**Kick-off memo: 225 kVA transformer for electronic loads**

Offices, laboratories and data rooms take 208Y/120 V from a 480 V building supply. Their harmonic currents overheat ordinary transformers and overload the neutral. Electrical contractors need a floor-standing, ventilated dry-type K-factor transformer for indoor rooms.

**Duty**
- 225 kVA, three-phase, 60 Hz, K-13 load, continuous. The neutral carries up to twice the line current.
- No fans. Average winding rise at most 150 K; 220 °C insulation system; 10 kV impulse.
- Impedance 4 to 7%. It survives a bolted short on the load side for 2 s.
- Supply adjustment from +5% to -10% in nominal 2.5% steps, made dead with hand tools, usually once.
- Supply noise must be kept from the computers, and hum from the floor.

**Room and handling**
- Passes a 900 mm doorway; at most 1200 mm wide and 1450 mm high.
- At most 800 kg, delivered on a pallet and lifted by crane, with shocks to twice its weight.
- One fitter removes any service cover: 25 kg at most.
- No opening passes a 12.5 mm ball toward live parts. Pipes overhead may drip.

**What it meets**
- Copper cables: one 500 kcmil per supply line, two 600 kcmil per load line, four 600 kcmil for the neutral, on NEMA-drilled lugs.
- Bending room: 254 mm at the line lugs, 483 mm at the neutral's.
- Installers push cables with up to 300 N.
- One 4 in and one 1 in conduit enter low at one end; the installer cuts any other entries.
- 3/8 in floor anchors.

**Business**
- 400 a year, at a middle price: cost counts, but failures in service cost more.
- We are a transformer works with a sheet-metal shop. There is no money for moulds or casting patterns, and a die must be earned by thousands of pieces a year. Skilled winders are scarce.

The designer's answer:

**What the numbers demand**

- Line current: 225,000 / (1.732 × 480) = 271 A in and 625 A out. A delta primary coil carries 156 A, and the neutral up to 1250 A.
- If tolerance brings the impedance down to 5.5%, a load-side short draws 625 / 0.055 = 11.4 kA.
- Full-load loss is estimated at 5200 W. With air warmed by 60 K, that needs 5200 / (1005 × 60) = 0.086 kg/s by natural draught.

**Core and coils inside 1200 mm**

1. **One three-legged core.** Three coils at 270 mm pitch span 789 mm over their bands. Three single-phase cores need a 110 mm return leg beside each 249 mm coil: 1077 mm before any gap or wall.

2. **A 110 × 152 mm leg of 0.3 mm grain-oriented steel.** The net section is about 160 cm². Nineteen secondary turns give 120 / 19 = 6.32 V a turn, so the flux density is 6.32 / (4.44 × 60 × 0.0160) = 1.48 T. Mitred, stepped joints let flux pass into overlapping sheets.

3. **Aluminium windings.** Copper of equal resistance weighs about twice as much and costs more. The room allowed does not call for its smaller section.

4. **Thin conductors against harmonics.** The secondary is two foils, each 420 × 0.7 mm: 625 / 588 = 1.06 A/mm². The primary is six strips of 9.5 × 2 mm: 156 / 114 = 1.37 A/mm². One 19 × 6 mm bar would be three times as thick, with about nine times the radial eddy loss. The strips change places after the first and third of four layers, so that they share the current.

5. **Cooling ducts at front and rear only.** Each coil has five 10 mm ducts there. Carried round the sides, they would add 100 mm to each pitch and 50 mm at each end. The unit would grow from 1079 to 1379 mm, past the limit.

6. **An earthed copper foil between the windings.** It drains supply noise. Its ends overlap with insulation between them, so it is no shorted turn.

**Holding coils that grow and kick**

7. **A rigid frame with soft pads.** Bent 5 mm steel channels clamp the yokes, and four M12 tie rods join upper to lower. A 420 mm winding grows about 23 × 10⁻⁶ × 420 × 137 = 1.3 mm when hot, more than the core. Silicone pads, 12 mm thick and squeezed to 10, take the difference; solid blocks would push on the core joints.

8. **Wedges and packing.** Folding wedges on 3 mm packing fill the 10 mm between leg and coil tube at front and rear. Glass bands hold the outer turns between the taps and at both ends. Sticks, packing and a board brace neighbouring coils against each other.

9. **Lifting ears on the upper clamps.** At 800 kg, twice the weight and two ears bearing, each takes 7.85 kN. Across its hole the ear has (70 - 32) × 10 = 380 mm²: 21 MPa, against a yield of 235.

10. **Rubber under the stands.** Steel sleeves take the bolts' pull, so the pads carry only weight: about 600 × 9.81 / 4 / 3970 = 0.37 MPa under the sole, whose holes take some of the area.

**Cables, taps and neutral**

11. **Terminals below the coils.** At the top they would sit in the outlet air, and cables from the low conduits would climb past the coils. Stands raise the clamps 362 mm above the pan. The line lugs open 271 mm above it, and the neutral lug faces the entry side, 581 mm away.

12. **Hard 6101-T6 terminals.** A 300 N push at a lug's mouth acts 151 mm below the rail bolt. The 40 × 10 mm H terminal is worst: 45,300 / 483 = 94 MPa at its hole, against a yield of about 170.

13. **A neutral of twice the section.** The bar is 80 × 12 mm, 960 mm² against 450 for a line bar. Its terminal is 90 × 10 mm.

14. **Bolted jumpers, not a tap switch.** A switch costs more and adds contacts for a setting made about once. Taps at every second turn from 80 to 68 come out at the front. A 70 mm² lead per coil bolts to one of seven, and posts keep it off the front panel.

**Air in, fingers and drips out**

15. **A straight path upward.** Air enters between the feet, under the fork bars (2 × 890 × 56 mm = 0.10 m²), then passes 296 floor slots (0.14 m²) and the ducts. It leaves through slotted guards (0.16 m²) and openings under the cover (0.17 m²). The slots are 10 mm wide.

16. **2 mm sheet.** An access panel weighs 19 kg; in 3 mm it would weigh 29 and fail the one-fitter limit. Its top leans inward under the cover, whose lip drips about 4 mm outside the panel's face.

17. **Fork bars from foot to foot.** Forks belong under the pallet, but once that is gone they fit between the feet, and the 2 mm pan is no lifting beam. Two 80 × 20 mm steel flats, welded between the feet, carry the unit instead. With forks 400 mm apart, each bar's end bears 744 × 9.81 / 4 = 1825 N, 275 mm out from the fork: 502,000 / 5333 = 94 MPa, or 188 in a shock of twice the weight, against a yield of 225. The bars leave 56 mm for the forks. They cost about 0.15 of the 0.8 Pa of draught, so the windings run some 2 K hotter.

**Making 400 a year**

- Enclosure, clamps and stands: laser-cut or punched, then bent and powder-coated. Bend reliefs and simple folds avoid dies.
- Fork bars: sawn from flat bar and welded between the feet before coating.
- Core: strips sheared, mitred and stacked.
- Coils: each wound in one run on its own tube, to save winders' handling.
- Taps: 21 a unit, 8400 a year, enough for a progressive die.
- Boards: routed. Duct sticks: sawn from pultruded profile.
- Terminal bars: sawn or cut, drilled and tinned; the coil bars are also bent.
- Bought: lugs, earth bar, grommets, ties, fasteners and clinch nuts.

**Order of assembly**

1. Wind the coils with their ducts, shield, bars and taps; band them.
2. Stack the lower yoke and legs between the lower clamps; bolt on the stands.
3. Set the lower blocks; lower and wedge the coils; fit and pack the phase barriers.
4. Lace in the top yoke; fit blocks, pads, tie rods and upper clamps.
5. Fit neutral, rail, posts and terminals. Mask the contacts, varnish and bake, then bolt on the cable lugs.
6. Lower the unit onto its rubber on the pan and feet; fit the earth strap.
7. Fit the jumpers and clamp bond, which stay supple because they miss the varnish. Test.
8. Fit sides, guards, rear panel, front panel and cover.

**Check against the brief**

| Target | Verdict |
|---|---|
| 225 kVA, K-13, 480 to 208Y/120 V | Ratio met: 76 / 19 = 4.00; loading to be tested |
| Neutral at twice line current | Not shown by section alone: 1250 / 900 = 1.39 A/mm² in the terminal, and 1250 / 790 = 1.58 at the bonding lug's hole; heating of bars and joints to be worked out, then tested |
| Rise 150 K, no fans | To be tested; estimated mean 137 K |
| 220 °C system | Met in boards and sticks: those at the hot coils are bought in certified 220 °C grades. That they form one certified system with the conductor covering, sheets, tapes and varnish is still to be shown. Ordinary GPO-3 does not suit them, and serves only for the terminal rail, its spacer and the lead posts |
| 10 kV impulse | To be tested |
| Impedance 4 to 7% | To be tested; estimated 6% |
| 2 s short | Missed until the end coils are braced; then to be tested |
| Adjustment | Ratios met to the nearest turn: +5.3% to -10.5%, in 2.6% steps; the jumpers' reach is to be tried on every tap |
| Supply noise, hum | To be tested |
| Doorway, width, height | Met: 752 mm for 900, 1079 over screw heads for 1200, 1314 for 1450 |
| 800 kg | Not yet shown: the pieces add up to an estimated 744 kg, only 7% under the limit; weigh the first unit |
| Crane lift | Ear section met for a vertical pull; welds and whole frame to be proof-loaded |
| Covers 25 kg | Met: 19 kg panels, 15 kg cover |
| 12.5 mm ball, drips | Met with conduits fitted |
| Cables, lugs and bending room | Met: lugs to 600 kcmil; 271 mm against 254, and 581 against 483 |
| 300 N on cables | Terminals met; rail and its brackets to be tested |
| Conduits, anchors | Met: 115 and 35 mm entries, 11 mm anchor holes |
| Middle price | Not costed |

Still open: the pads lose some preload as they set. What is left after years of heat has to be worked out before release, against the coils' axial thrust in a short on the -10% tap; if it is too little, the pads or their squeeze must change.

**Unbraced end coils**

- The outer flats of the two end coils have no brace and rely on varnish and bonded layer sheets in a short. Each needs an insulated brace carried by the upper and lower clamps, sized for the fault's outward force and bearing on the coil's bands.
- At a peak of 23 kA, 19 turns over 420 mm press the primary outward with ½ × 4π × 10⁻⁷ × (23,000 × 19 / 0.42)² = 0.68 MPa, or 76 kN on a flat of 267 × 420 mm. How much of this the bonded turns bear themselves has to be worked out, and from it the brace's section and its fixing beside the tie rods.

The model that follows has no such brace, and that holds up release.

design.py (build123d, millimetres) builds the pieces and their assembly, and ends with product, the parts list, where each made piece names the folder of its shop programs. Its other words: bodies: what moves as one, the first standing still; joins: how the copies of a body hold; joints: a tree, each at 0 in the pose drawn; order: each copy with the way it comes from, and how far; show: about six seconds of the product at work; yearly: how many are made in a year; spec: the ratings, loads, sizes and flows of such a product; tools: tool points with their payload; harnesses: wires and cables with their ends, holds and runs, cut to length. Part 1 of 3:

FILE: design.py
"""Ventilated dry-type K-13 transformer: 225 kVA, 60 Hz, 480 V delta to 208Y/120 V. Taps and terminals face +x."""

from collections import defaultdict, namedtuple
from math import cos, radians, sin

from build123d import *


# Enclosure
DEPTH, HEIGHT = 736, 1314
COVER_DEPTH, COVER_WIDTH, COVER_LIP = 752, 1067, 46
SHEET, PLATE, THICK_PLATE, RELIEF, CORNER_GAP = 2, 5, 10, 1, 0.4
COVER_PLAY, COAT = 1.5, 0.1  # inside each lip; under the cover, where it lies on the sides' edges
WIDTH = COVER_WIDTH - 2 * (SHEET + COVER_PLAY)
FOOT_HEIGHT, FOOT_WIDTH, FOOT_WEB_Y = 76, 80, 445
ANCHOR_Y, ANCHOR_HOLE, ANCHOR_XS = 483, 11, (-320, 160, 320)  # for 3/8 in floor anchors
FOOT_SLOT_DEPTH = 24
FORK_BAR_X, FORK_BAR_WIDTH, FORK_BAR_THICK = 324, 80, 20  # outside the pan's slots; 56 is left under them for forks and air
PAN_RIM = 38
PAN_BOLT_X, PAN_BOLT_Y = 285, 505
VENT_LENGTH, VENT_WIDTH, VENT_PITCH = 50, 10, (64, 22)
PAN_VENT_X, PAN_VENTS = 160, (4, 37)  # middle of each field; its columns and rows
SIDE_FLANGE = 25
CONDUITS = ((139, 261, 115), (232, 169, 35))  # x, z, hole: 4 in and 1 in trade size conduit
PANEL_WIDTH, PANEL_SHOULDER_Z = 1052, 1152
SLOPE_Z, SLOPE_WIDTH, SLOPE_LENGTH, SLOPE_ANGLE = 1160, 1005, 88, 50
NOTCH_WIDTH, NOTCH_DEPTH, PANEL_CORNER = 4, 4, 2
NAMEPLATE, NAMEPLATE_CORNER, NAMEPLATE_Z = (0.5, 180, 120), 4, 1000

# Two slotted guards close the whole top under the air outlets; they lie on ledges inside the sides
GUARD_X, GUARD_WIDTH, GUARD_LENGTH = 182, 360, 1008
GUARD_CLEAR = 12  # over the highest mitre points of the rubber-mounted core
GUARD_RIM, GUARD_RIM_LENGTH, GUARD_SCREW_PITCH, GUARD_SCREW_Y = 20, 950, 284, 492
GUARD_VENT_X, GUARD_VENTS, EAR_SLOT = 228, (4, 43), (88, 26)
LEDGE_LENGTH, LEDGE_WIDTH, LEDGE_DROP = 720, 50, 30

# Panel screws: M6, indented hexagon washer head. Teeth under the head lock it and earth the panel; they are left undrawn
SCREW_D, SCREW_PITCH, SCREW_LENGTH = 6, 1, 12
SCREW_FLANGE, SCREW_FLANGE_HEIGHT, SCREW_FLATS, SCREW_HEAD = 13, 1.2, 10, 6
SCREW_INDENT, SCREW_INDENT_DEPTH = 7, 0.8
SCREW_POINT, SCREW_CLEAR = 0.6, 7.5
CLINCH_D, CLINCH_HEIGHT, CLINCH_HOLE, CLINCH_SHANK = 11, 4, 8.7, 0.9  # self-clinching nuts M6
SIDE_SCREW_XS = [212 * (k - 1.5) for k in range(4)]
SILL_SCREW_YS = [324 * (k - 1.5) for k in range(4)]
EDGE_SCREW_Y, EDGE_SCREW_ZS = 514.5, [164 + 243 * k for k in range(5)]
SILL_SCREW_Z, COVER_SCREW_Z = 98, 1294

# Core: 160 cm2 net, 6.32 V a turn, 1.48 T
LEG, STACK, LEG_PITCH, WINDOW = 110, 152, 270, 480
LAP_STEP, LAP_STEPS, LAP_BOOKS = 3, 5, 4
WRAP_THICK, WRAP_HEIGHT = 0.5, 460
CORE_Z = 440
LEG_YS = (-LEG_PITCH, 0, LEG_PITCH)
PHASES, H_NETS = "CBA", ("H3", "H2", "H1")  # the coil on each leg, and the terminal at which it starts
YOKE_LENGTH = 2 * LEG_PITCH + LEG
CORE_TOP = CORE_Z + WINDOW + 2 * LEG
CORE_MID = (CORE_Z + CORE_TOP) / 2
GUARD_Z = CORE_TOP + LAP_STEP * (LAP_STEPS // 2) + GUARD_CLEAR + SHEET

# Clamps, stands and rubber mounts
LINER = 2
CLAMP_LENGTH, CLAMP_HEIGHT, CLAMP_FLANGE = 1000, 90, 58
SHELF_X, SHELF_LENGTH, SHELF_NOTCH, SHELF_CORNER = 200, 820, 100, 10  # toward the coils the flange reaches out under the primaries
CLAMP_X = STACK / 2 + LINER
CLAMP_ZS = (CORE_Z, CORE_TOP - CLAMP_HEIGHT)
SHELF_Z = CORE_Z + CLAMP_HEIGHT
CLAMP_GAP = CLAMP_ZS[1] - SHELF_Z
FRAME_DEPTH = 2 * (CLAMP_X + CLAMP_FLANGE)
STUD_ZS, TIE_ROD_X, FLANGE_HOLE_X = (30, 60), 107, 114
STUD_Y, RIB_Y, TIE_ROD_Y, STAND_BOLT_YS = 345, 392, 420, (362, 468)
RIB_WIDTH, RIB_REACH, RIB_SNIPE, RIB_PLAY = 50, 110, 8, 0.5
STUD_LENGTH, TIE_ROD_LENGTH = 210, 570
EAR_Y, EAR_Z, EAR_WIDTH, EAR_DROP, LIFT_HOLE = 400, 1195, 70, 120, 32  # for shackles of 1/2 to 1 in
EAR_X = CLAMP_X - THICK_PLATE / 2
BEARER_WIDTH = 50
POST_WIDTH, POST_FLANGE = 120, 56  # narrow enough for the bushing of the 4 in conduit
HEAD_WIDTH, HEAD_SLOT = 170, 21
SOLE_LENGTH, SOLE_HOLE = 370, 34
GUSSET_WIDTH, GUSSET_HEIGHT, GUSSET_TOE, KNEE_X = 56, 100, 8, 42
PAD, PAD_THICK, PAD_CORNER, PAD_X, PAD_Y = 70, 12, 5, 150, 475
BUFFER_D, BUFFER_THICK, SLEEVE_D, SLEEVE_WALL, MOUNT_WASHER = 50, 6, 22, 4.5, (13.5, 44, 4)
SLEEVE_LENGTH = PAD_THICK + THICK_PLATE + BUFFER_THICK
FLOOR_Z = FOOT_HEIGHT + SHEET
SOLE_Z = FLOOR_Z + PAD_THICK
POST_Y, POST_Z = PAD_Y - POST_FLANGE / 2, SOLE_Z + THICK_PLATE
HEAD_Y, HEAD_Z = PAD_Y + (PAD - HEAD_WIDTH) / 2, CORE_Z - THICK_PLATE

# Coils: 76 to 19 turns on the nominal tap, 6% impedance, built for a rise of 150 K at most under K-13 load
WINDING_HEIGHT, MARGIN, TUBE_HEIGHT = 420, 10, 450
COIL_HEIGHT = WINDING_HEIGHT + 2 * MARGIN
COIL_Z = CORE_MID - COIL_HEIGHT / 2
COIL_TOP = COIL_Z + COIL_HEIGHT
TUBE_PLAY, TUBE_RADIUS = 1, 4
WEDGE_HEEL, WEDGE_TIP, WEDGE_RAMP, WEDGE_LENGTH, WEDGE_WIDTH, WEDGE_Y = 6, 1, 200, 345, 16, 42  # a taper of 1 in 40
WEDGE_PROUD = 30  # of the tube, on a leg and a tube of true size
PACKING, PACKING_LEAD = 3, 40
DUCT, STICK_WIDTH, STICK_WAIST, STICK_CORNER, STICK_PITCH = 10, 10, 6, 1, 45
LAYER_SHEET, CROSSOVER, WELD_LAND = 0.8, 40, 9
SECONDARY_TURNS, SECONDARY_FOIL, SECONDARY_STRANDS = 19, (WINDING_HEIGHT, 0.7), 2
PRIMARY_TURNS, PRIMARY_LAYERS, PRIMARY_STRIP, PRIMARY_STRANDS = 80, 4, (9.5, 2), 6
SECONDARY_HAND, PRIMARY_HAND = "anticlockwise", "clockwise"  # from the start, seen from above: the primary's start is in phase with the foil's finish
TRANSPOSED_LAYERS = (1, 3)  # at their ends the inner and outer strips change places, so that all link the same leakage flux
SIX_TURNS, SEVEN_TURNS, PRIMARY_BUILD = 9.2, 11.2, 15  # sections of the foil and half a primary, with the aramid between their layers
LAYER_TURNS = PRIMARY_TURNS // PRIMARY_LAYERS
TURN_PITCH, TURN_EDGE = WINDING_HEIGHT / LAYER_TURNS, 1
SHIELD_THICK, SHIELD_LAP, SEAM_THICK, SEAM_WIDTH = 0.3, 30, 0.5, 60
BAND_THICK, BAND_WIDTH, END_BAND_TURNS = 1, 19, 2  # glass banding tape, wound under tension
END_BAND = MARGIN + END_BAND_TURNS * TURN_PITCH
# From the wrapped leg outward: layer, the room under it at front and rear, the room at the sides, its wall
COIL_BUILD = (
    ("tube", PACKING + WEDGE_HEEL + WEDGE_TIP, TUBE_PLAY, 2.5),
    ("inner secondary", DUCT, 0, SIX_TURNS),
    ("secondary sheet", 0, 0, LAYER_SHEET),
    ("middle secondary", DUCT, 0, SIX_TURNS),
    ("middle sheet", 0, 0, LAYER_SHEET),
    ("outer secondary", DUCT, 0, SEVEN_TURNS),
    ("inner barrier", DUCT, 0, 1.5),
    ("shield", 0, 0, SHIELD_THICK),
    ("outer barrier", SEAM_THICK + SHIELD_THICK, 0, 1.5),
    ("inner primary", 0, 0, PRIMARY_BUILD - LAYER_SHEET),
    ("primary sheet", 0, 0, LAYER_SHEET),
    ("outer primary", DUCT, 0, PRIMARY_BUILD),
    ("band", 0, 0, BAND_THICK),
)
BLOCK_X, BLOCK_YS, BLOCK_LENGTH, BLOCK_WIDTH = 92, (68, 63.5), 122, 16  # y of the lower and the upper blocks
BLOCK_TAB, BLOCK_TAB_HEIGHT, BLOCK_LEAD, BLOCK_PLAY, BLOCK_RELIEF = 4, 10, 1, PACKING, 3.5
BLOCK_HEIGHT = (CLAMP_GAP - COIL_HEIGHT) / 2
# Silicone pads, 50 Shore A, between the upper clamps and their blocks: 2.5 to 3.4 kN a coil cold, 3.7 to 5 kN hot
COIL_PAD_X, COIL_PAD_LENGTH, COIL_PAD_WIDTH, COIL_PAD_CORNER, COIL_PAD_FREE, COIL_PAD_FITTED = 136, 80, 16, 4, 12, 10
UPPER_BLOCK_WIDTH, POCKET_DEPTH, POCKET_GRIP = 25, 2.5, 0.25
BARRIER_LENGTH, BARRIER_THICK, BARRIER_CORNER, BARRIER_PLAY = 410, 3, 5, 1
BARRIER_STICK_XS = [64 * (k - 1.5) for k in range(4)]
NOSE_LENGTH, NOSE_HEIGHT, ROUTED_RADIUS = 90, 60, 3
GROMMET_BORE, GROMMET_HOLE, GROMMET_D, GROMMET_LIP = 13, 25, 32, 3  # the bore grips the long jumper
NOSE_THROAT = 15  # the jumper drops through it into the hole; its grommet cannot pass
TAP_COUNT, TAP_TURNS, TAP_NOMINAL, TAP_YS = 7, 2, 2, (-20, 15, 50)  # +5% to -10% in steps of 2.5%, each to the nearest turn
TAP_THICK, TAP_RADIUS, TAP_FOOT, TAP_NECK, TAP_PAD, TAP_HOLE_X = 6, 9, 32, 19, 26, 32
TAP_BOARD_THICK, TAP_BOARD_WIDTH, TAP_BOARD_LENGTH, TAP_BOARD_LEAD, TAP_BOARD_PLAY = 1.5, 100, 295, 6, 2
TAP_BOARD_LIFT = BAND_THICK + TAP_BOARD_THICK  # the board lies on the bands
TAP_LIFT = PRIMARY_BUILD / 2 + TAP_BOARD_LIFT  # a tapped turn leaves its layer and crosses the tap board
TAIL_X, TAIL_RADIUS, TAIL_WIDTH, TAIL_THICK = 110, 10, 2 * PRIMARY_STRIP[0], 3 * PRIMARY_STRIP[1]  # the primary's start, bent down on edge
LINK_THICK, LINK_RADIUS, LINK_WIDTH, LINK_BEAD = 4, 5, 25, 6
LINK_Z = COIL_Z - RELIEF - LINK_WIDTH / 2

# Bars, rails and terminals
NEMA_HOLE, NEMA_PITCH, PAD_END = 14.3, 44.45, 22  # NEMA two-hole and four-hole pads
BAR_WIDTH, BAR_THICK, BAR_RADIUS, BAR_Y = 45, 10, 15, 30
FLOAT_HOLE = 14  # for M10 under wide washers, in both halves of a joint: a coil's bar may stand 4 off its place
NEUTRAL_LENGTH, NEUTRAL_HEIGHT, NEUTRAL_THICK, NEUTRAL_Z, LAP_PITCH = 590, 80, 12, 420, 40
PAD_Z = 453  # H and X lugs open 271 above the pan; NEC table 312.6(A) asks 254 for two cables of 600 kcmil
X0_FACE, X0_Y, X0_Z = 230, 135, 260  # the neutral's lug faces the entry side, 581 away; table 312.6(B) asks 483 for four
X0_WIDTH, X0_SPACER = 90, 60
H_Y, H_WIDTH, H_THICK = -65, 40, 10
RAIL_X, RAIL_THICK, RAIL_HEIGHT, RAIL_LENGTH = 260, 20, 50, 980
SEAT_DEPTH, SEAT_PLAY = 3, 0.4
RAIL_FACE, RAIL_Z = RAIL_X + RAIL_THICK, SHELF_Z - PLATE - RAIL_HEIGHT / 2
H_X, X_FACE = RAIL_FACE - SEAT_DEPTH, RAIL_FACE + BAR_THICK
BRACKET_YS, BRACKET_PITCH, BRACKET_ARM, BRACKET_TOE = (-440, -135, 440), 30, 50, 30  # the middle of the two bolts; from there to arm and toe
LUG_WIDTH, LUG_TONGUE, LUG_HEIGHT, LUG_BORE, LUG_SCREW = 38, 11, 42, 24, 20
LUG_TAIL, LUG_NECK, LUG_END, LUG_WAY_PITCH, LUG_CHAMFER = 19, 66, 104, 31, 4
CRIMP_HOLE, CRIMP_BORE, CRIMP_BARREL, CRIMP_PALM, CRIMP_THICK, CRIMP_LENGTH = 8.4, 11.5, 16.5, 24, 4.5, 55  # lug M8, 70 mm2
CRIMP_DEPTH = CRIMP_LENGTH / 2  # of the barrel; a lead is stripped so far
X0_BOND_Z = 353  # between the neutral's laps and its four-way lug
BONDING_LUG_WIDTH, BONDING_LUG_TONGUE, BONDING_LUG_HEIGHT, BONDING_LUG_BORE = 29, 6, 32, 19
BONDING_LUG_TAIL, BONDING_LUG_NECK, BONDING_LUG_END = 15, 22, 47

# Leads: fine-stranded tinned copper in 200 C silicone. Their ties are PEEK, 4.6 wide, which bears the coils' heat
JUMPER_WIRE, BOND_WIRE, LEAD_D = "70 mm2 black silicone 600 V", "70 mm2 green-yellow silicone 600 V", 13.3
JUMPER_AMPS = 175  # a coil's current at full load on the -10% tap; 156 on the nominal one
TAP_LUG_TILT = 20  # forward from upright, on every tap: the lead passes between the taps above and the front panel
TERMINAL_LUG_TILTS = (20, 0, 0)  # toward the lead's post, on H3, H2 and H1
CROSS_X, CROSS_Z = 265, 1000  # the long jumper runs through both phase barriers, over the short ones on their highest taps
LEAD_POST_THICK, LEAD_POST_FOOT, LEAD_POST_HEAD, LEAD_POST_KNEE, LEAD_POST_CORNER = 8, 60, 40, 90, 8
TIE_ZS, TIE_HOLE, TIE_BRIDGE, TIE_EDGE = (710, 760), 7, 12, 15  # the upper tie is level with the middle of the tap lug's travel
SHORT_LOOP, LONG_LOOP = 380, 435  # from the last hold to the tap lug's mouth; each reaches all seven taps
LONG_START, LONG_RISE, CROSS_SLACK = 104, 405, 1  # from the H3 lug's mouth to its post; on to the first grommet; between the grommets
BOND_HALF = 260  # from a lug's mouth to the tie; the clamps may stand 5 further apart

# Earthing
STRAP_WIDTH, STRAP_THICK, STRAP_END, STRAP_RADIUS = 50, 2, 22, 20
STRAP_BOW, STRAP_POST_Z = (194, 218), 262
STRIP_WIDTH, STRIP_THICK, STRIP_END, SHIELD_BOLT_Y = 25, 0.8, 15, 35
TUCK_WIDTH, TUCK_THICK, TUCK_DEPTH, TUCK_Y = 40, 0.5, 50, 210  # the core's earth strip
BOND_Y, BOND_BOW = 465, 40  # the lead from the upper clamps to the lower
EARTH_BOLT_XS, EARTH_BAR_BASE = (232, 342), 8
EARTH_BAR_WIDTH, EARTH_BAR_HEIGHT, EARTH_WAY_PITCH, EARTH_WAY = 25, 30, 21, 15

# Bolting: pitch, across flats, head, nut, clearance hole; washers as bore, outside, thickness
Metric = namedtuple("Metric", "pitch flats head nut clear washer wide conical")
METRIC = {
    8: Metric(1.25, 13, 5.3, 6.8, 9, (8.4, 16, 1.6), (8.4, 24, 2), (8.4, 18, 2)),
    10: Metric(1.5, 16, 6.4, 8.4, 11, (10.5, 20, 2), (10.5, 30, 2.5), (10.5, 23, 2.5)),
    12: Metric(1.75, 18, 7.5, 10.8, 13.5, (13, 24, 2.5), (13, 37, 3), (13, 29, 3)),
}
BOLT_LENGTHS, BOLT_POINT = (*range(20, 75, 5), 80, 90), 0.6
LOCK_COLLAR_D, LOCK_NUT_HEIGHT, LOCK_CHAMFER = 16.9, 14.4, 1.2
LOCK_WASHER = (8.4, 15, 0.8)  # DIN 6798 A, on the earth lead's M8 bolts

BOTH = (-1, 1)
ON_BASE, ON_BACK = (Align.CENTER, Align.CENTER, Align.MIN), (Align.MIN, Align.CENTER, Align.CENTER)
Layer = namedtuple("Layer", "x y radius wall")  # inside half sizes and corner radius
Bar = namedtuple("Bar", "duct_x lap_x end_z holes")  # welded along an end of the secondary's foil; holes as z, diameter


def coil_layers():
    x, y, radius, layers = STACK / 2 + WRAP_THICK, LEG / 2 + WRAP_THICK, TUBE_RADIUS - TUBE_PLAY, {}
    for name, duct, side, wall in COIL_BUILD:
        x, y, radius = x + duct, y + side, radius + side
        layers[name] = Layer(x, y, radius, wall)
        x, y, radius = x + wall, y + wall, radius + wall
    return layers


LAYER = coil_layers()
COIL_FACE = LAYER["outer primary"].x + LAYER["outer primary"].wall
TAP_FACE = COIL_FACE + TAP_LIFT
SHIELD_FACE = LAYER["shield"].x + SHIELD_THICK
TURN_ZS = [(k + 0.5) * TURN_PITCH - WINDING_HEIGHT / 2 for k in range(LAYER_TURNS)]  # from the coil's middle, the last turn first
TAPPED_ZS = TURN_ZS[::TAP_TURNS][:TAP_COUNT]
TAP_SPOTS = [(TAP_YS[k % len(TAP_YS)], CORE_MID + z) for k, z in enumerate(TAPPED_ZS)]
BANDED_ZS = TURN_ZS[END_BAND_TURNS + 1:-END_BAND_TURNS - 1:TAP_TURNS]
TAIL_Y = -LAYER["inner primary"].y
LINK_Y = TAIL_Y - TAIL_THICK
BAND_SIDE = LAYER["band"].y + BAND_THICK
BARRIER_STICK = (LEG_PITCH - BARRIER_THICK) / 2 - PACKING - BAND_SIDE
WEDGE_Z = CORE_MID + TUBE_HEIGHT / 2 + WEDGE_PROUD - WEDGE_LENGTH  # the driven wedge's tip
NEMA_PAIR, BOLT_PAIR = ([s * pitch / 2 for s in BOTH] for pitch in (NEMA_PITCH, BRACKET_PITCH))
BRACKET_BOLT_YS = [y + v for y in BRACKET_YS for v in BOLT_PAIR]
X0_RAIL_YS, X0_PAD_YS = ([X0_Y + v for v in pair] for pair in (BOLT_PAIR, NEMA_PAIR))
X_YS = [y + BAR_Y for y in LEG_YS]
H_YS = [y + H_Y for y in LEG_YS]
BARRIER_YS = [s * LEG_PITCH / 2 for s in BOTH]
LEAD_POST_YS, LEAD_POST_LEAN = (*BRACKET_YS[:2], X0_Y), H_YS[2] - X0_Y  # each shares the pair of bolts to the left of its H terminal
LAP_YS = [y - BAR_Y for y in LEG_YS] + X0_PAD_YS
LAP_ZS = [NEUTRAL_Z + s * LAP_PITCH / 2 for s in BOTH]
PAD_ZS, X0_PAD_ZS = [PAD_Z, PAD_Z - NEMA_PITCH], [X0_Z - v for v in NEMA_PAIR]
PAD_HOLES, PAD_END_Z = [(z, NEMA_HOLE) for z in PAD_ZS], PAD_ZS[1] - PAD_END
START_BAR = Bar(LAYER["inner secondary"].x - DUCT / 2, X0_FACE - BAR_THICK / 2, NEUTRAL_Z - NEUTRAL_HEIGHT / 2, [(z, FLOAT_HOLE) for z in LAP_ZS])
FINISH_BAR = Bar(LAYER["inner barrier"].x - DUCT / 2, X_FACE - BAR_THICK / 2, PAD_END_Z, [(RAIL_Z, FLOAT_HOLE), *PAD_HOLES])
PACKET = STACK / (LAP_STEPS * LAP_BOOKS)
STRAP_PAN_X, EARTH_BAR_PITCH = -EARTH_BOLT_XS[0], EARTH_BOLT_XS[1] - EARTH_BOLT_XS[0]
FOOT_BOLTS = [(s * x, y, size) for s in BOTH for x, y, size in ((PAN_BOLT_X, PAN_BOLT_Y, 10), (PAD_X, PAD_Y, 12))]
EARTH_BOLTS = [(x, PAD_Y, 8) for x in (STRAP_PAN_X, *EARTH_BOLT_XS)]
GUARD_SCREW_XS = [a * GUARD_X + b * GUARD_SCREW_PITCH / 2 for a in BOTH for b in BOTH]
PANEL_SCREWS = [(s * EDGE_SCREW_Y, z) for s in BOTH for z in EDGE_SCREW_ZS] + [(y, SILL_SCREW_Z) for y in SILL_SCREW_YS]


def folded(plane, points, thickness, radius):
    """Section of a bent sheet, from the corners of its middle line and its inside radius."""
    with BuildSketch(plane) as section:
        with BuildLine():
            FilletPolyline(*points, radius=radius + thickness / 2)
        trace(line_width=thickness)
    return section.sketch


def tray(length, width, rim, way):
    """A sheet with four rims bent up (way 1) or down (-1) and relieved corners; its outer face lies on z = 0."""
    with BuildPart() as part:
        for plane, across, along in ((Plane.XZ, length, width), (Plane.YZ, width, length)):
            half, base = (across - SHEET) / 2, way * SHEET / 2
            section = folded(plane, [(-half, way * rim), (-half, base), (half, base), (half, way * rim)], SHEET, SHEET)
            extrude(section, amount=along / 2 - 2 * SHEET - RELIEF, both=True)
    return part.part


# ---------------------------------------------------------------- Enclosure


def make_foot():
    mid, top = PLATE / 2, FOOT_HEIGHT - PLATE / 2
    with BuildPart() as part:
        section = folded(Plane.YZ, [(-FOOT_WIDTH, mid), (-mid, mid), (-mid, top), (-FOOT_WIDTH, top)], PLATE, PLATE)
        extrude(section, amount=DEPTH / 2, both=True)
        with BuildSketch():
            with Locations([(x, FOOT_WEB_Y - ANCHOR_Y) for x in ANCHOR_XS]):
                Circle(ANCHOR_HOLE / 2)
            with Locations([(s * DEPTH / 2, FOOT_WEB_Y - ANCHOR_Y) for s in BOTH]):
                SlotOverall(2 * FOOT_SLOT_DEPTH, ANCHOR_HOLE)
        extrude(amount=PLATE, mode=Mode.SUBTRACT)
        with BuildSketch(Plane.XY.offset(FOOT_HEIGHT)):  # bolts of the pan, the mounts and the earthing
            for x, y, size in FOOT_BOLTS + EARTH_BOLTS:
                with Locations((-x, FOOT_WEB_Y - y)):
                    Circle(METRIC[size].clear / 2)
        extrude(amount=-PLATE, mode=Mode.SUBTRACT)
    return part.part


def make_fork_bar():
    """Forks lift the unit by these bars, and not by the thin pan."""
    with BuildPart() as part:
        Box(FORK_BAR_WIDTH, 2 * FOOT_WEB_Y, FORK_BAR_THICK, align=ON_BASE)
    return part.part


def make_floor_pan():
    with BuildPart() as part:
        add(tray(DEPTH, WIDTH - 2 * SHEET, PAN_RIM, 1))
        with BuildSketch():
            with Locations([(s * PAN_VENT_X, 0) for s in BOTH]), GridLocations(*VENT_PITCH, *PAN_VENTS):
                SlotOverall(VENT_LENGTH, VENT_WIDTH)
            for x, y, size in [(x, s * y, size) for x, y, size in FOOT_BOLTS for s in BOTH] + EARTH_BOLTS:
                with Locations((x, y)):
                    Circle(METRIC[size].clear / 2)
        extrude(amount=SHEET, mode=Mode.SUBTRACT)
        for plane, spots in ((Plane.XZ, SIDE_SCREW_XS), (Plane.YZ, SILL_SCREW_YS)):
            with BuildSketch(plane):
                with Locations([(u, SILL_SCREW_Z - FOOT_HEIGHT) for u in spots]):
                    Circle(CLINCH_HOLE / 2)
            extrude(amount=WIDTH, both=True, mode=Mode.SUBTRACT)
    return part.part


def make_plain_side():
    # The far side is the near one without conduit holes
    half, mid, height = (DEPTH - SHEET) / 2, SHEET / 2, HEIGHT - SHEET - COAT - FOOT_HEIGHT
    with BuildPart() as part:
        section = folded(Plane.XY, [(-half, SIDE_FLANGE), (-half, mid), (half, mid), (half, SIDE_FLANGE)], SHEET, SHEET)
        extrude(section, amount=height, dir=(0, 0, 1))
        with BuildSketch(Plane.XZ):
            with GridLocations(DEPTH, 0, 2, 1):  # the flanges stop above the pan's rim
                Rectangle(2 * (2 * SHEET + RELIEF), 2 * (PAN_RIM + RELIEF))
            for z, hole in ((SILL_SCREW_Z, SCREW_CLEAR), (COVER_SCREW_Z, CLINCH_HOLE)):
                with Locations([(x, z - FOOT_HEIGHT) for x in SIDE_SCREW_XS]):
                    Circle(hole / 2)
        extrude(amount=SIDE_FLANGE, both=True, mode=Mode.SUBTRACT)
        with BuildSketch(Plane.YZ):
            with Locations([(WIDTH / 2 - EDGE_SCREW_Y, z - FOOT_HEIGHT) for z in EDGE_SCREW_ZS]):
                Circle(CLINCH_HOLE / 2)
        extrude(amount=DEPTH, both=True, mode=Mode.SUBTRACT)
    return part.part


def make_entry_side():
    with BuildPart() as part:
        add(make_plain_side())
        with BuildSketch(Plane.XZ):
            for x, z, hole in CONDUITS:
                with Locations((x, z - FOOT_HEIGHT)):
                    Circle(hole / 2)
        extrude(amount=SHEET, both=True, mode=Mode.SUBTRACT)
    return part.part


def make_access_panel():
    mid, knee, shoulder = SHEET / 2, SLOPE_Z - FOOT_HEIGHT, PANEL_SHOULDER_Z - FOOT_HEIGHT
    tip = (mid - SLOPE_LENGTH * sin(radians(SLOPE_ANGLE)), knee + SLOPE_LENGTH * cos(radians(SLOPE_ANGLE)))
    with BuildPart() as part:
        extrude(folded(Plane.XZ, [(mid, 0), (mid, knee), tip], SHEET, SHEET), amount=SLOPE_WIDTH / 2, both=True)
        Box(SHEET, PANEL_WIDTH, shoulder, align=(Align.MIN, Align.CENTER, Align.MIN))
        corners = part.edges().filter_by(GeomType.LINE).group_by(SortBy.LENGTH)[0]
        across = corners.group_by(Axis.Y)
        fillet([*across[0], *across[-1], *corners.group_by(Axis.Z)[-1]], PANEL_CORNER)
        with BuildSketch(Plane.YZ):
            with Locations([(s * (SLOPE_WIDTH + NOTCH_WIDTH) / 2, shoulder) for s in BOTH]):
                SlotOverall(2 * NOTCH_DEPTH, NOTCH_WIDTH, rotation=90)
            with Locations([(y, z - FOOT_HEIGHT) for y, z in PANEL_SCREWS]):
                Circle(SCREW_CLEAR / 2)
        extrude(amount=SHEET, mode=Mode.SUBTRACT)
    return part.part


def make_cover():
    ear = COVER_LIP - 2 * SHEET - RELIEF
    with BuildPart() as part:
        add(tray(COVER_DEPTH, COVER_WIDTH, COVER_LIP, -1))
        with BuildSketch(Plane.XY.offset(-COVER_LIP)):  # the lips run on to close the corners
            with GridLocations(COVER_DEPTH - SHEET, 0, 2, 1):
                Rectangle(SHEET, COVER_WIDTH)
            with GridLocations(0, COVER_WIDTH - SHEET, 1, 2):
                Rectangle(COVER_DEPTH - 2 * (SHEET + CORNER_GAP), SHEET)
        extrude(amount=ear)
        with BuildSketch(Plane.XZ):
            with Locations([(x, COVER_SCREW_Z - HEIGHT) for x in SIDE_SCREW_XS]):
                Circle(SCREW_CLEAR / 2)
        extrude(amount=COVER_WIDTH, both=True, mode=Mode.SUBTRACT)
    return part.part


def make_nameplate():
    with BuildPart() as part:
        Box(*NAMEPLATE, align=ON_BACK)
        fillet(part.edges().filter_by(Axis.X), NAMEPLATE_CORNER)
    return part.part


def make_outlet_guard():
    """Its outer rim turns down behind the panel, and its inner rim up over the yoke."""
    half, mid = (GUARD_WIDTH - SHEET) / 2, -SHEET / 2
    with BuildPart() as part:
        section = folded(Plane.XZ, [(-half, GUARD_RIM - SHEET), (-half, mid), (half, mid), (half, -GUARD_RIM)], SHEET, SHEET)
        extrude(section, amount=GUARD_RIM_LENGTH / 2, both=True)
        with Locations((0, 0, mid)):  # the flat ends lie on the ledges
            Box(GUARD_WIDTH - 2 * (2 * SHEET + RELIEF), GUARD_LENGTH, SHEET)
        with BuildSketch():
            with Locations((GUARD_VENT_X - GUARD_X, 0)), GridLocations(*VENT_PITCH, *GUARD_VENTS):
                SlotOverall(VENT_LENGTH, VENT_WIDTH)
            with Locations([(EAR_X - GUARD_X, s * EAR_Y) for s in BOTH]):  # the lifting ears stand through it, 8 clear
                SlotOverall(*EAR_SLOT, rotation=90)
            with GridLocations(GUARD_SCREW_PITCH, 2 * GUARD_SCREW_Y, 2, 2):
                Circle(SCREW_CLEAR / 2)
        extrude(amount=-SHEET, mode=Mode.SUBTRACT)
    return part.part


def make_guard_ledge():
    mid = SHEET / 2
    with BuildPart() as part:
        section = folded(Plane.YZ, [(mid, -LEDGE_DROP), (mid, -mid), (LEDGE_WIDTH, -mid)], SHEET, SHEET)
        extrude(section, amount=LEDGE_LENGTH / 2, both=True)
        with Locations([(x, WIDTH / 2 - SHEET - GUARD_SCREW_Y) for x in GUARD_SCREW_XS]):
            Hole(CLINCH_HOLE / 2)
    return part.part


# ---------------------------------------------------------------- Core and frame


def core_stack(outline):
    """Strips of 0.3 mm stacked along x; outline gives a strip's corners for each step of the lapped joints."""
    shifts = [LAP_STEP * (k - LAP_STEPS // 2) for k in range(LAP_STEPS)] * LAP_BOOKS
    with BuildPart() as part:
        for k, shift in enumerate(shifts):
            with BuildSketch(Plane.YZ.offset(k * PACKET - STACK / 2)):
                Polygon(*outline(shift), align=None)
        extrude(amount=PACKET)
    return part.part


def make_yoke():
    def outline(shift):
        near, far, notch = shift - YOKE_LENGTH / 2, shift + YOKE_LENGTH / 2, LEG / 2 - shift
        return [(near, 0), (far, 0), (far - LEG, LEG), (notch, LEG), (0, LEG - notch), (-notch, LEG), (near + LEG, LEG)]

    return core_stack(outline)


def make_earthed_yoke():
    # The lower yoke. Its sheets give round the earth strip, whose room is drawn as a slit
    with BuildPart() as part:
        add(make_yoke())
        add(make_core_earth_strip(), mode=Mode.SUBTRACT)
    return part.part


def leg_stack(corners):
    return core_stack(lambda shift: [(y, z + shift) for y, z in corners])


def make_outer_leg():
    side, end = LEG / 2, WINDOW / 2
    return leg_stack([(-side, -end), (side, -end - LEG), (side, end + LEG), (-side, end)])


def make_centre_leg():
    side, end = LEG / 2, WINDOW / 2
    return leg_stack([(-side, -end), (0, -end - side), (side, -end), (side, end), (0, end + side), (-side, end)])


def make_leg_wrap():
    with BuildPart() as part:
        with BuildSketch():
            RectangleRounded(STACK + 2 * WRAP_THICK, LEG + 2 * WRAP_THICK, WRAP_THICK)
            Rectangle(STACK, LEG, mode=Mode.SUBTRACT)
        extrude(amount=WRAP_HEIGHT / 2, both=True)
    return part.part


def make_core_clamp():
    """As it lies on the lower yoke; the upper ones are turned over. Its wide flange backs the coil blocks, and is notched under the ducts."""
    mid, top, row, reach = PLATE / 2, CLAMP_HEIGHT - PLATE / 2, FLANGE_HOLE_X - CLAMP_X, SHELF_X - CLAMP_X
    with BuildPart() as part:
        section = folded(Plane.XZ, [(CLAMP_FLANGE, mid), (mid, mid), (mid, top), (CLAMP_FLANGE, top)], PLATE, PLATE)
        extrude(section, amount=CLAMP_LENGTH / 2, both=True)
        with BuildSketch(Plane.XY.offset(CLAMP_HEIGHT)) as shelf:
            with Locations((reach, 0)):
                Rectangle(reach - 2 * PLATE, SHELF_LENGTH, align=(Align.MAX, Align.CENTER))
                with Locations([(0, y) for y in LEG_YS]):
                    Rectangle(2 * (reach - CLAMP_FLANGE), SHELF_NOTCH, mode=Mode.SUBTRACT)
            fillet(shelf.vertices(), SHELF_CORNER)
        extrude(amount=-PLATE)
        with BuildSketch(Plane.YZ):  # yoke studs and the bonding lead
            with Locations([(s * STUD_Y, z) for s in BOTH for z in STUD_ZS]):
                Circle(METRIC[12].clear / 2)
            with Locations([(s * BOND_Y, CLAMP_HEIGHT / 2) for s in BOTH]):
                Circle(METRIC[8].clear / 2)
        extrude(amount=PLATE, mode=Mode.SUBTRACT)
        with BuildSketch(Plane.XY.offset(CLAMP_HEIGHT)):  # tie rods, and the earth bolts of the shields
            with Locations([(TIE_ROD_X - CLAMP_X, s * TIE_ROD_Y) for s in BOTH]):
                Circle(METRIC[12].clear / 2)
            with Locations([(row, y - SHIELD_BOLT_Y) for y in LEG_YS]):
                Circle(METRIC[8].clear / 2)
        extrude(amount=-PLATE, mode=Mode.SUBTRACT)
        with BuildSketch():  # stands, yoke bearers and the core's earth bolt
            for ys, size in (([s * y for s in BOTH for y in STAND_BOLT_YS], 12), (LEG_YS, 10), ([TUCK_Y], 8)):
                with Locations([(row, y) for y in ys]):
                    Circle(METRIC[size].clear / 2)
        extrude(amount=PLATE, mode=Mode.SUBTRACT)
    return part.part


def make_lifting_ear():
    """z = 0 is the middle of its hole."""
    with BuildPart() as part:
        with BuildSketch(Plane.YZ):
            Circle(EAR_WIDTH / 2)
            Rectangle(EAR_WIDTH, EAR_DROP, align=(Align.CENTER, Align.MAX))
            Circle(LIFT_HOLE / 2, mode=Mode.SUBTRACT)
        extrude(amount=THICK_PLATE / 2, both=True)
    return part.part


def make_clamp_rib():
    """Ties a channel's flanges to its web beside a tie rod, and backs the wide one; the sniped corners clear the bends."""
    end = (CLAMP_HEIGHT - RIB_PLAY) / 2 - PLATE
    with BuildPart() as part:
        with BuildSketch(Plane.XZ) as outline:
            Polygon((0, -end), (RIB_WIDTH, -end), (RIB_REACH, end - GUSSET_TOE), (RIB_REACH, end), (0, end), align=None)
            chamfer(outline.vertices().group_by(Axis.X)[0], RIB_SNIPE)
        extrude(amount=PLATE / 2, both=True)
    return part.part


def make_clamp_liner():
    with BuildPart() as part:
        Box(LINER, YOKE_LENGTH, LEG, align=ON_BASE)
    return part.part


def bearer(thickness):
    with BuildPart() as part:
        Box(FRAME_DEPTH, BEARER_WIDTH, thickness, align=ON_BASE)
        with GridLocations(2 * FLANGE_HOLE_X, 0, 2, 1):
            Hole(METRIC[10].clear / 2)
    return part.part


def make_yoke_bearer():
    return bearer(THICK_PLATE)


def make_bearer_liner():
    return bearer(LINER)


def make_stand_post():
    half, mid = (POST_WIDTH - PLATE) / 2, PLATE / 2
    with BuildPart() as part:
        section = folded(Plane.XY, [(-half, POST_FLANGE), (-half, mid), (half, mid), (half, POST_FLANGE)], PLATE, PLATE)
        extrude(section, amount=HEAD_Z - POST_Z, dir=(0, 0, 1))
        with BuildSketch(Plane.YZ):  # earth strap
            with Locations((PAD_Y - POST_Y, STRAP_POST_Z - POST_Z)):
                Circle(METRIC[8].clear / 2)
        extrude(amount=-POST_WIDTH, mode=Mode.SUBTRACT)
    return part.part


def make_stand_head():
    """Both lower clamps stand on it. Sway pulls on its bolts and cannot slip them; the slots take up the thickness of the stack."""
    with BuildPart() as part:
        with BuildSketch():
            RectangleRounded(FRAME_DEPTH, HEAD_WIDTH, PAD_CORNER)
            with Locations([(s * FLANGE_HOLE_X, y - HEAD_Y) for s in BOTH for y in STAND_BOLT_YS]):
                SlotOverall(HEAD_SLOT, METRIC[12].clear, mode=Mode.SUBTRACT)
        extrude(amount=THICK_PLATE)
    return part.part


def make_stand_sole():
    with BuildPart() as part:
        Box(SOLE_LENGTH, PAD, THICK_PLATE, align=ON_BASE)
        fillet(part.edges().filter_by(Axis.Z), PAD_CORNER)
        with GridLocations(2 * PAD_X, 0, 2, 1):
            Hole(SOLE_HOLE / 2)
    return part.part


def make_stand_gusset():
    with BuildPart() as part:
        with BuildSketch(Plane.XZ):
            Polygon((0, 0), (GUSSET_WIDTH, 0), (GUSSET_WIDTH, GUSSET_TOE), (GUSSET_TOE, GUSSET_HEIGHT), (0, GUSSET_HEIGHT), align=None)
        extrude(amount=PLATE / 2, both=True)
    return part.part


def make_isolation_pad():
    with BuildPart() as part:
        Box(PAD, PAD, PAD_THICK, align=ON_BASE)
        fillet(part.edges().filter_by(Axis.Z), PAD_CORNER)
        Hole(SLEEVE_D / 2)
    return part.part


def make_isolation_bush():
    return make_washer(SLEEVE_D, SOLE_HOLE, THICK_PLATE)


def make_isolation_washer():
    return make_washer(SLEEVE_D, BUFFER_D, BUFFER_THICK)


def make_mount_sleeve():
    """Takes the bolt's pull of 25 kN (60 N m), so that the rubber carries only the weight."""
    return make_washer(SLEEVE_D - 2 * SLEEVE_WALL, SLEEVE_D, SLEEVE_LENGTH)


# ---------------------------------------------------------------- Coils


def coil_layer(name, height, lift=0):
    """A ring of the coil's build; lift brings its front forward."""
    x, y, radius, wall = LAYER[name]
    with BuildPart() as part:
        with BuildSketch():
            with Locations((lift / 2, 0)):
                RectangleRounded(2 * (x + wall) + lift, 2 * (y + wall), radius + wall)
            RectangleRounded(2 * x, 2 * y, radius, mode=Mode.SUBTRACT)
        extrude(amount=height / 2, both=True)
    return part.part


def make_coil_tube():
    return coil_layer("tube", TUBE_HEIGHT)


def crossover(sheet, height):
    """Where the conductor passes through the lap of a layer sheet, up from the winding's bottom."""
    with BuildPart() as part:
        with Locations((0, LAYER[sheet].y + LAYER_SHEET / 2, (height - WINDING_HEIGHT) / 2)):
            Box(CROSSOVER, LAYER_SHEET, height)
    return part.part


def layer_sheet(name, conductor_height):
    with BuildPart() as part:
        add(coil_layer(name, COIL_HEIGHT))
        add(crossover(name, conductor_height), mode=Mode.SUBTRACT)
    return part.part


def make_secondary_winding():
    """One run of foil; after six and after twelve turns it climbs over a duct at front and rear."""
    with BuildPart() as part:
        add(coil_layer("inner secondary", WINDING_HEIGHT))
        add(crossover("secondary sheet", WINDING_HEIGHT))
        add(coil_layer("middle secondary", WINDING_HEIGHT))
        add(crossover("middle sheet", WINDING_HEIGHT))
        add(coil_layer("outer secondary", WINDING_HEIGHT))
    return part.part


def make_secondary_layer_sheet():
    return layer_sheet("secondary sheet", WINDING_HEIGHT)


def make_middle_layer_sheet():
    return layer_sheet("middle sheet", WINDING_HEIGHT)


def make_inner_barrier():
    return coil_layer("inner barrier", COIL_HEIGHT)


def make_shield():
    """One turn of foil. Its ends lap with the seam strip between them, so that it is no shorted turn."""
    x, y, radius, wall = LAYER["shield"]
    x, y = x + wall / 2, y + wall / 2
    over = x + SEAM_THICK + wall
    points = [(x, -SHIELD_LAP / 2), (x, y), (-x, y), (-x, -y), (over, -y), (over, SHIELD_LAP / 2)]
    with BuildPart() as part:
        extrude(folded(Plane.XY, points, wall, radius), amount=WINDING_HEIGHT / 2, both=True)
    return part.part


def make_seam_strip():
    with BuildPart() as part:
        Box(SEAM_THICK, SEAM_WIDTH, COIL_HEIGHT, align=ON_BACK)
    return part.part


def make_outer_barrier():
    return coil_layer("outer barrier", COIL_HEIGHT)


def outer_turn(lift):
    with BuildPart() as part:
        add(coil_layer("outer primary", TURN_PITCH, lift))
        chamfer([edge for face in part.faces().filter_by(Axis.Z) for edge in face.outer_wire().edges()], TURN_EDGE)
    return part.part


def start_tail():
    """The six strips leave the first turn within their own layer, on the coil's near side, and pass down through the collar."""
    side, drop = TAIL_WIDTH / 2, MARGIN + RELIEF + LINK_WIDTH - LINK_BEAD
    with BuildPart() as part:
        with BuildSketch(Plane((TAIL_X, TAIL_Y, -WINDING_HEIGHT / 2), (1, 0, 0), (0, -1, 0))):
            with BuildLine():
                Polyline((-side, -TAIL_RADIUS), (-side, -drop), (side, -drop), (side, 0), (-side - TAIL_RADIUS, 0))
                RadiusArc((-side - TAIL_RADIUS, 0), (-side, -TAIL_RADIUS), TAIL_RADIUS)
            make_face()
        extrude(amount=TAIL_THICK)
    return part.part


def make_primary_winding():
    """Four layers of strip, transposed twice, from the start tail at the bottom inside to the first tap at the bottom outside."""
    with BuildPart() as part:
        add(coil_layer("inner primary", WINDING_HEIGHT))
        add(start_tail())
        add(crossover("primary sheet", TURN_PITCH))
        with Locations([(0, 0, z) for z in TURN_ZS if z not in TAPPED_ZS]):  # level turns
            add(outer_turn(0))
        with Locations([(0, 0, z) for z in TAPPED_ZS]):  # brought out, so that arc and bead stay off the turns beside them
            add(outer_turn(TAP_LIFT))
        with Locations((COIL_FACE, 0)):
            Box(TAP_BOARD_LIFT, TAP_BOARD_WIDTH + TAP_BOARD_PLAY, WINDING_HEIGHT, align=ON_BACK, mode=Mode.SUBTRACT)
    return part.part


def make_primary_layer_sheet():
    return layer_sheet("primary sheet", TURN_PITCH)


def make_inner_secondary_collar():
    return coil_layer("inner secondary", MARGIN)


def make_middle_secondary_collar():
    return coil_layer("middle secondary", MARGIN)


def make_outer_secondary_collar():
    return coil_layer("outer secondary", MARGIN)


def make_inner_primary_collar():
    with BuildPart() as part:
        add(coil_layer("inner primary", MARGIN))
        with Locations((TAIL_X - TAIL_RADIUS / 2, TAIL_Y)):  # the way out for the start tail
            Box(TAIL_WIDTH + TAIL_RADIUS + 2 * RELIEF, 2 * (TAIL_THICK + RELIEF), MARGIN, mode=Mode.SUBTRACT)
    return part.part


def make_outer_primary_collar():
    return coil_layer("outer primary", MARGIN)


def make_coil_band():
    """Binds the upper collar and the two turns under it."""
    return coil_layer("band", END_BAND)

def make_turn_band():
    """Binds every second turn, between the taps."""
    return coil_layer("band", BAND_WIDTH)


def make_finish_band():
    """Binds the lower collar and the last two turns, and lashes the lifted finish down on both sides of tap 1. z = 0 is the coil's underside."""
    x, y, radius, wall = LAYER["band"]
    last = MARGIN + TURN_PITCH
    with BuildPart() as part:
        for skin, mode in ((wall, Mode.ADD), (0, Mode.SUBTRACT)):
            for lift, bottom, top in ((0, 0, MARGIN), (TAP_LIFT, MARGIN - skin, last + skin), (TAP_BOARD_LIFT, last, END_BAND)):
                with BuildSketch(Plane.XY.offset(bottom)), Locations((lift / 2, 0)):
                    RectangleRounded(2 * (x + skin) + lift, 2 * (y + skin), radius + skin)
                extrude(amount=top - bottom, mode=mode)
        with Locations((TAP_FACE, TAP_YS[0] - TAP_FOOT / 2, MARGIN + TURN_PITCH / 2)):  # the laps pass over and under the tap in turn
            Box(wall, TAP_FOOT + WELD_LAND, TURN_PITCH, align=ON_BACK, mode=Mode.SUBTRACT)
    return part.part


def make_duct_stick():
    groove = DUCT / 4
    with BuildPart() as part:
        with BuildSketch():  # dog-bone section
            RectangleRounded(DUCT, STICK_WIDTH, STICK_CORNER)
            with GridLocations(0, STICK_WAIST + 2 * groove, 1, 2):
                Circle(groove, mode=Mode.SUBTRACT)
        extrude(amount=COIL_HEIGHT / 2, both=True)
    return part.part


def make_barrier_stick():
    with BuildPart() as part:
        Box(STICK_WIDTH, BARRIER_STICK, COIL_HEIGHT)
        fillet(part.edges().filter_by(Axis.Z), STICK_CORNER)
    return part.part


def tapered_strip(thickness, ramp, length):
    """It stands on its thin tip, with its flat back on x = 0."""
    with BuildPart() as part:
        with BuildSketch(Plane.XZ):
            Polygon((0, 0), (WEDGE_TIP, 0), (thickness, ramp), (thickness, length), (0, length), align=None)
        extrude(amount=WEDGE_WIDTH / 2, both=True)
    return part.part


def make_coil_wedge():
    """One of a folding pair. Struck flush with the tube it takes up 0.75, and with a drift 2; if it bites up to 1 early, its head is sawn off."""
    return tapered_strip(WEDGE_HEEL, WEDGE_RAMP, WEDGE_LENGTH)


def make_packing_strip():
    """Takes up 3 either way in the stack or in a coil's build: under the wedges, and on both faces of a phase barrier."""
    return tapered_strip(PACKING, PACKING_LEAD, COIL_HEIGHT)


def coil_block(width, gap):
    """A tab stands in the primary's duct and a heel hooks over the clamp's edge. z = 0 is the clamp's face; the block stands gap off it."""
    tab_x, heel_x, end_x = LAYER["outer primary"].x - DUCT, SHELF_X + BLOCK_PLAY, BLOCK_X + BLOCK_LENGTH
    with BuildPart() as part:
        with BuildSketch(Plane.XZ) as outline:
            with Locations((end_x, gap)):
                Rectangle(BLOCK_LENGTH, BLOCK_HEIGHT - gap, align=(Align.MAX, Align.MIN))
                Rectangle(end_x - heel_x, PLATE + gap, align=(Align.MAX, Align.MAX))
            with Locations((tab_x, BLOCK_HEIGHT)):
                Rectangle(BLOCK_TAB, BLOCK_TAB_HEIGHT, align=(Align.MIN, Align.MIN))
            chamfer(outline.vertices().group_by(Axis.Y)[-1], BLOCK_LEAD)
            with Locations((heel_x - BLOCK_RELIEF, gap), (tab_x - BLOCK_RELIEF, BLOCK_HEIGHT), (tab_x + BLOCK_TAB + BLOCK_RELIEF, BLOCK_HEIGHT)):
                Circle(BLOCK_RELIEF, mode=Mode.SUBTRACT)
        extrude(amount=width / 2, both=True)
    return part.part


def make_coil_block():
    return coil_block(BLOCK_WIDTH, 0)


def make_upper_coil_block():
    with BuildPart() as part:
        add(coil_block(UPPER_BLOCK_WIDTH, COIL_PAD_FITTED - POCKET_DEPTH))
        with BuildSketch(Plane.XY.offset(COIL_PAD_FITTED)), Locations((COIL_PAD_X, 0)):  # a pocket grips the pad's foot; the rest can bulge
            RectangleRounded(COIL_PAD_LENGTH - 2 * POCKET_GRIP, COIL_PAD_WIDTH - 2 * POCKET_GRIP, COIL_PAD_CORNER - POCKET_GRIP)
        extrude(amount=-POCKET_DEPTH, mode=Mode.SUBTRACT)
    return part.part


def make_coil_pad():
    """At its free thickness; the clamp squeezes it by 2, and it takes the coil's growth when hot."""
    with BuildPart() as part:
        Box(COIL_PAD_LENGTH, COIL_PAD_WIDTH, COIL_PAD_FREE, align=ON_BASE)
        fillet(part.edges().filter_by(Axis.Z), COIL_PAD_CORNER)
    return part.part


def make_phase_barrier():
    """It stands clear of yokes and clamps, so that the core's joints close and the pads press on the coils alone."""
    notch, height, waist = 2 * (CLAMP_X + BARRIER_PLAY), CLAMP_GAP - 2 * BARRIER_PLAY, WINDOW - 2 * BARRIER_PLAY
    eye = (CROSS_X, CROSS_Z - CORE_MID)
    with BuildPart() as part:
        with BuildSketch(Plane.XZ) as board:
            Rectangle(BARRIER_LENGTH, height)
            with Locations((BARRIER_LENGTH / 2, CROSS_Z - CORE_MID)):  # a nose braces the long jumper, which is laid in from above
                Rectangle(2 * NOSE_LENGTH, NOSE_HEIGHT)
            with Locations(eye):
                Rectangle(NOSE_THROAT, NOSE_HEIGHT, align=(Align.CENTER, Align.MIN), mode=Mode.SUBTRACT)
            fillet(board.vertices(), BARRIER_CORNER)
            with Locations(eye):
                Circle(GROMMET_HOLE / 2, mode=Mode.SUBTRACT)
            with GridLocations(0, height, 1, 2):  # notched over both yokes, with relieved corners
                Rectangle(notch, height - waist, mode=Mode.SUBTRACT)
            with GridLocations(notch - 2 * ROUTED_RADIUS, waist, 2, 2):
                Circle(ROUTED_RADIUS, mode=Mode.SUBTRACT)
        extrude(amount=BARRIER_THICK / 2, both=True)
    return part.part


def make_tap():
    """The foot is as wide as the one turn that it is welded to."""
    mid, reach = TAP_THICK / 2, TAP_HOLE_X + TAP_PAD / 2
    with BuildPart() as part:
        extrude(folded(Plane.XY, [(mid, -TAP_FOOT), (mid, 0), (reach, 0)], TAP_THICK, TAP_RADIUS), amount=TAP_PAD, both=True)
        with BuildSketch(Plane.XZ) as outline:
            with Locations((TAP_HOLE_X, 0)):
                Rectangle(TAP_PAD, TAP_PAD)
            chamfer(outline.vertices(), (TAP_PAD - TAP_NECK) / 2)
            Rectangle(2 * TAP_HOLE_X, TAP_NECK)
        extrude(amount=2 * TAP_FOOT, both=True, mode=Mode.INTERSECT)
        with Locations(Plane.XZ), Locations((TAP_HOLE_X, 0)):
            Hole(CRIMP_HOLE / 2)
    return part.part


def make_tap_board():
    """Slid down under the tapped turns: it carries them, and covers the turns between. z = 0 is its lower end."""
    with BuildPart() as part:
        Box(TAP_BOARD_THICK, TAP_BOARD_WIDTH, TAP_BOARD_LENGTH, align=(Align.MIN, Align.CENTER, Align.MIN))
        chamfer(part.edges().filter_by(Axis.X).group_by(Axis.Z)[0], TAP_BOARD_LEAD)
    return part.part


def make_start_link():
    """Lapped on the primary's tail under the coil, it runs forward on edge and round behind the H terminal. z = 0 is the middle of its hole."""
    mid, y = LINK_THICK / 2, LINK_Y - LINK_THICK / 2
    points = [(TAIL_X - TAIL_WIDTH / 2 - LINK_BEAD, y), (H_X - mid, y), (H_X - mid, H_Y + STRIP_END)]
    with BuildPart() as part:
        extrude(folded(Plane.XY, points, LINK_THICK, LINK_RADIUS), amount=LINK_WIDTH / 2, both=True)
        with Locations(Plane.YZ.offset(H_X)), Locations((H_Y, 0)):
            Hole(METRIC[10].clear / 2, LINK_THICK)  # the M8 bolt floats in it
    return part.part


def bar_path(bar):
    """Corners of the middle line: down the duct, forward under the coil and down again. z = 0 is the coil's underside."""
    under = -BAR_RADIUS - BAR_THICK / 2
    return [(bar.duct_x, COIL_HEIGHT - MARGIN), (bar.duct_x, under), (bar.lap_x, under), (bar.lap_x, bar.end_z - COIL_Z)]


def secondary_bar(bar):
    with BuildPart() as part:
        extrude(folded(Plane.XZ, bar_path(bar), BAR_THICK, BAR_RADIUS), amount=BAR_WIDTH / 2, both=True)
        with BuildSketch(Plane.YZ.offset(bar.lap_x)):
            for z, hole in bar.holes:
                with Locations((0, z - COIL_Z)):
                    Circle(hole / 2)
        extrude(amount=BAR_THICK, both=True, mode=Mode.SUBTRACT)
    return part.part


def make_start_bar():
    return secondary_bar(START_BAR)


def make_finish_bar():
    return secondary_bar(FINISH_BAR)  # hard bar: it is bolted to the rail and ends as the X terminal, a NEMA two-hole pad


# ---------------------------------------------------------------- Connections


def flat_bar(thickness, width, top, bottom, holes):
    """A flat that stands with its back on x = 0; holes as y, z, diameter."""
    with BuildPart() as part:
        with BuildSketch(Plane.YZ):
            with Locations((0, (top + bottom) / 2)):
                Rectangle(width, top - bottom)
            for y, z, hole in holes:
                with Locations((y, z)):
                    Circle(hole / 2, mode=Mode.SUBTRACT)
        extrude(amount=thickness)
    return part.part


def make_neutral_bar():
    holes = [(y + BAR_Y, z - NEUTRAL_Z, FLOAT_HOLE) for y in LAP_YS for z in LAP_ZS]
    return flat_bar(NEUTRAL_THICK, NEUTRAL_LENGTH, NEUTRAL_HEIGHT / 2, -NEUTRAL_HEIGHT / 2, holes)


def make_x0_terminal():
    rows = [(z, METRIC[10].clear) for z in LAP_ZS] + [(z, NEMA_HOLE) for z in X0_PAD_ZS]  # NEMA four-hole pad
    holes = [(y, z - RAIL_Z, hole) for y in NEMA_PAIR for z, hole in rows] + [(y, 0, METRIC[10].clear) for y in BOLT_PAIR]
    holes.append((NEMA_PAIR[0], X0_BOND_Z - RAIL_Z, METRIC[10].clear))  # bonding lug
    return flat_bar(BAR_THICK, X0_WIDTH, RAIL_HEIGHT / 2, X0_PAD_ZS[1] - PAD_END - RAIL_Z, holes)


def make_x0_spacer():
    return flat_bar(RAIL_X - X0_FACE, X0_SPACER, RAIL_HEIGHT / 2, -RAIL_HEIGHT / 2, [(y, 0, METRIC[10].clear) for y in BOLT_PAIR])
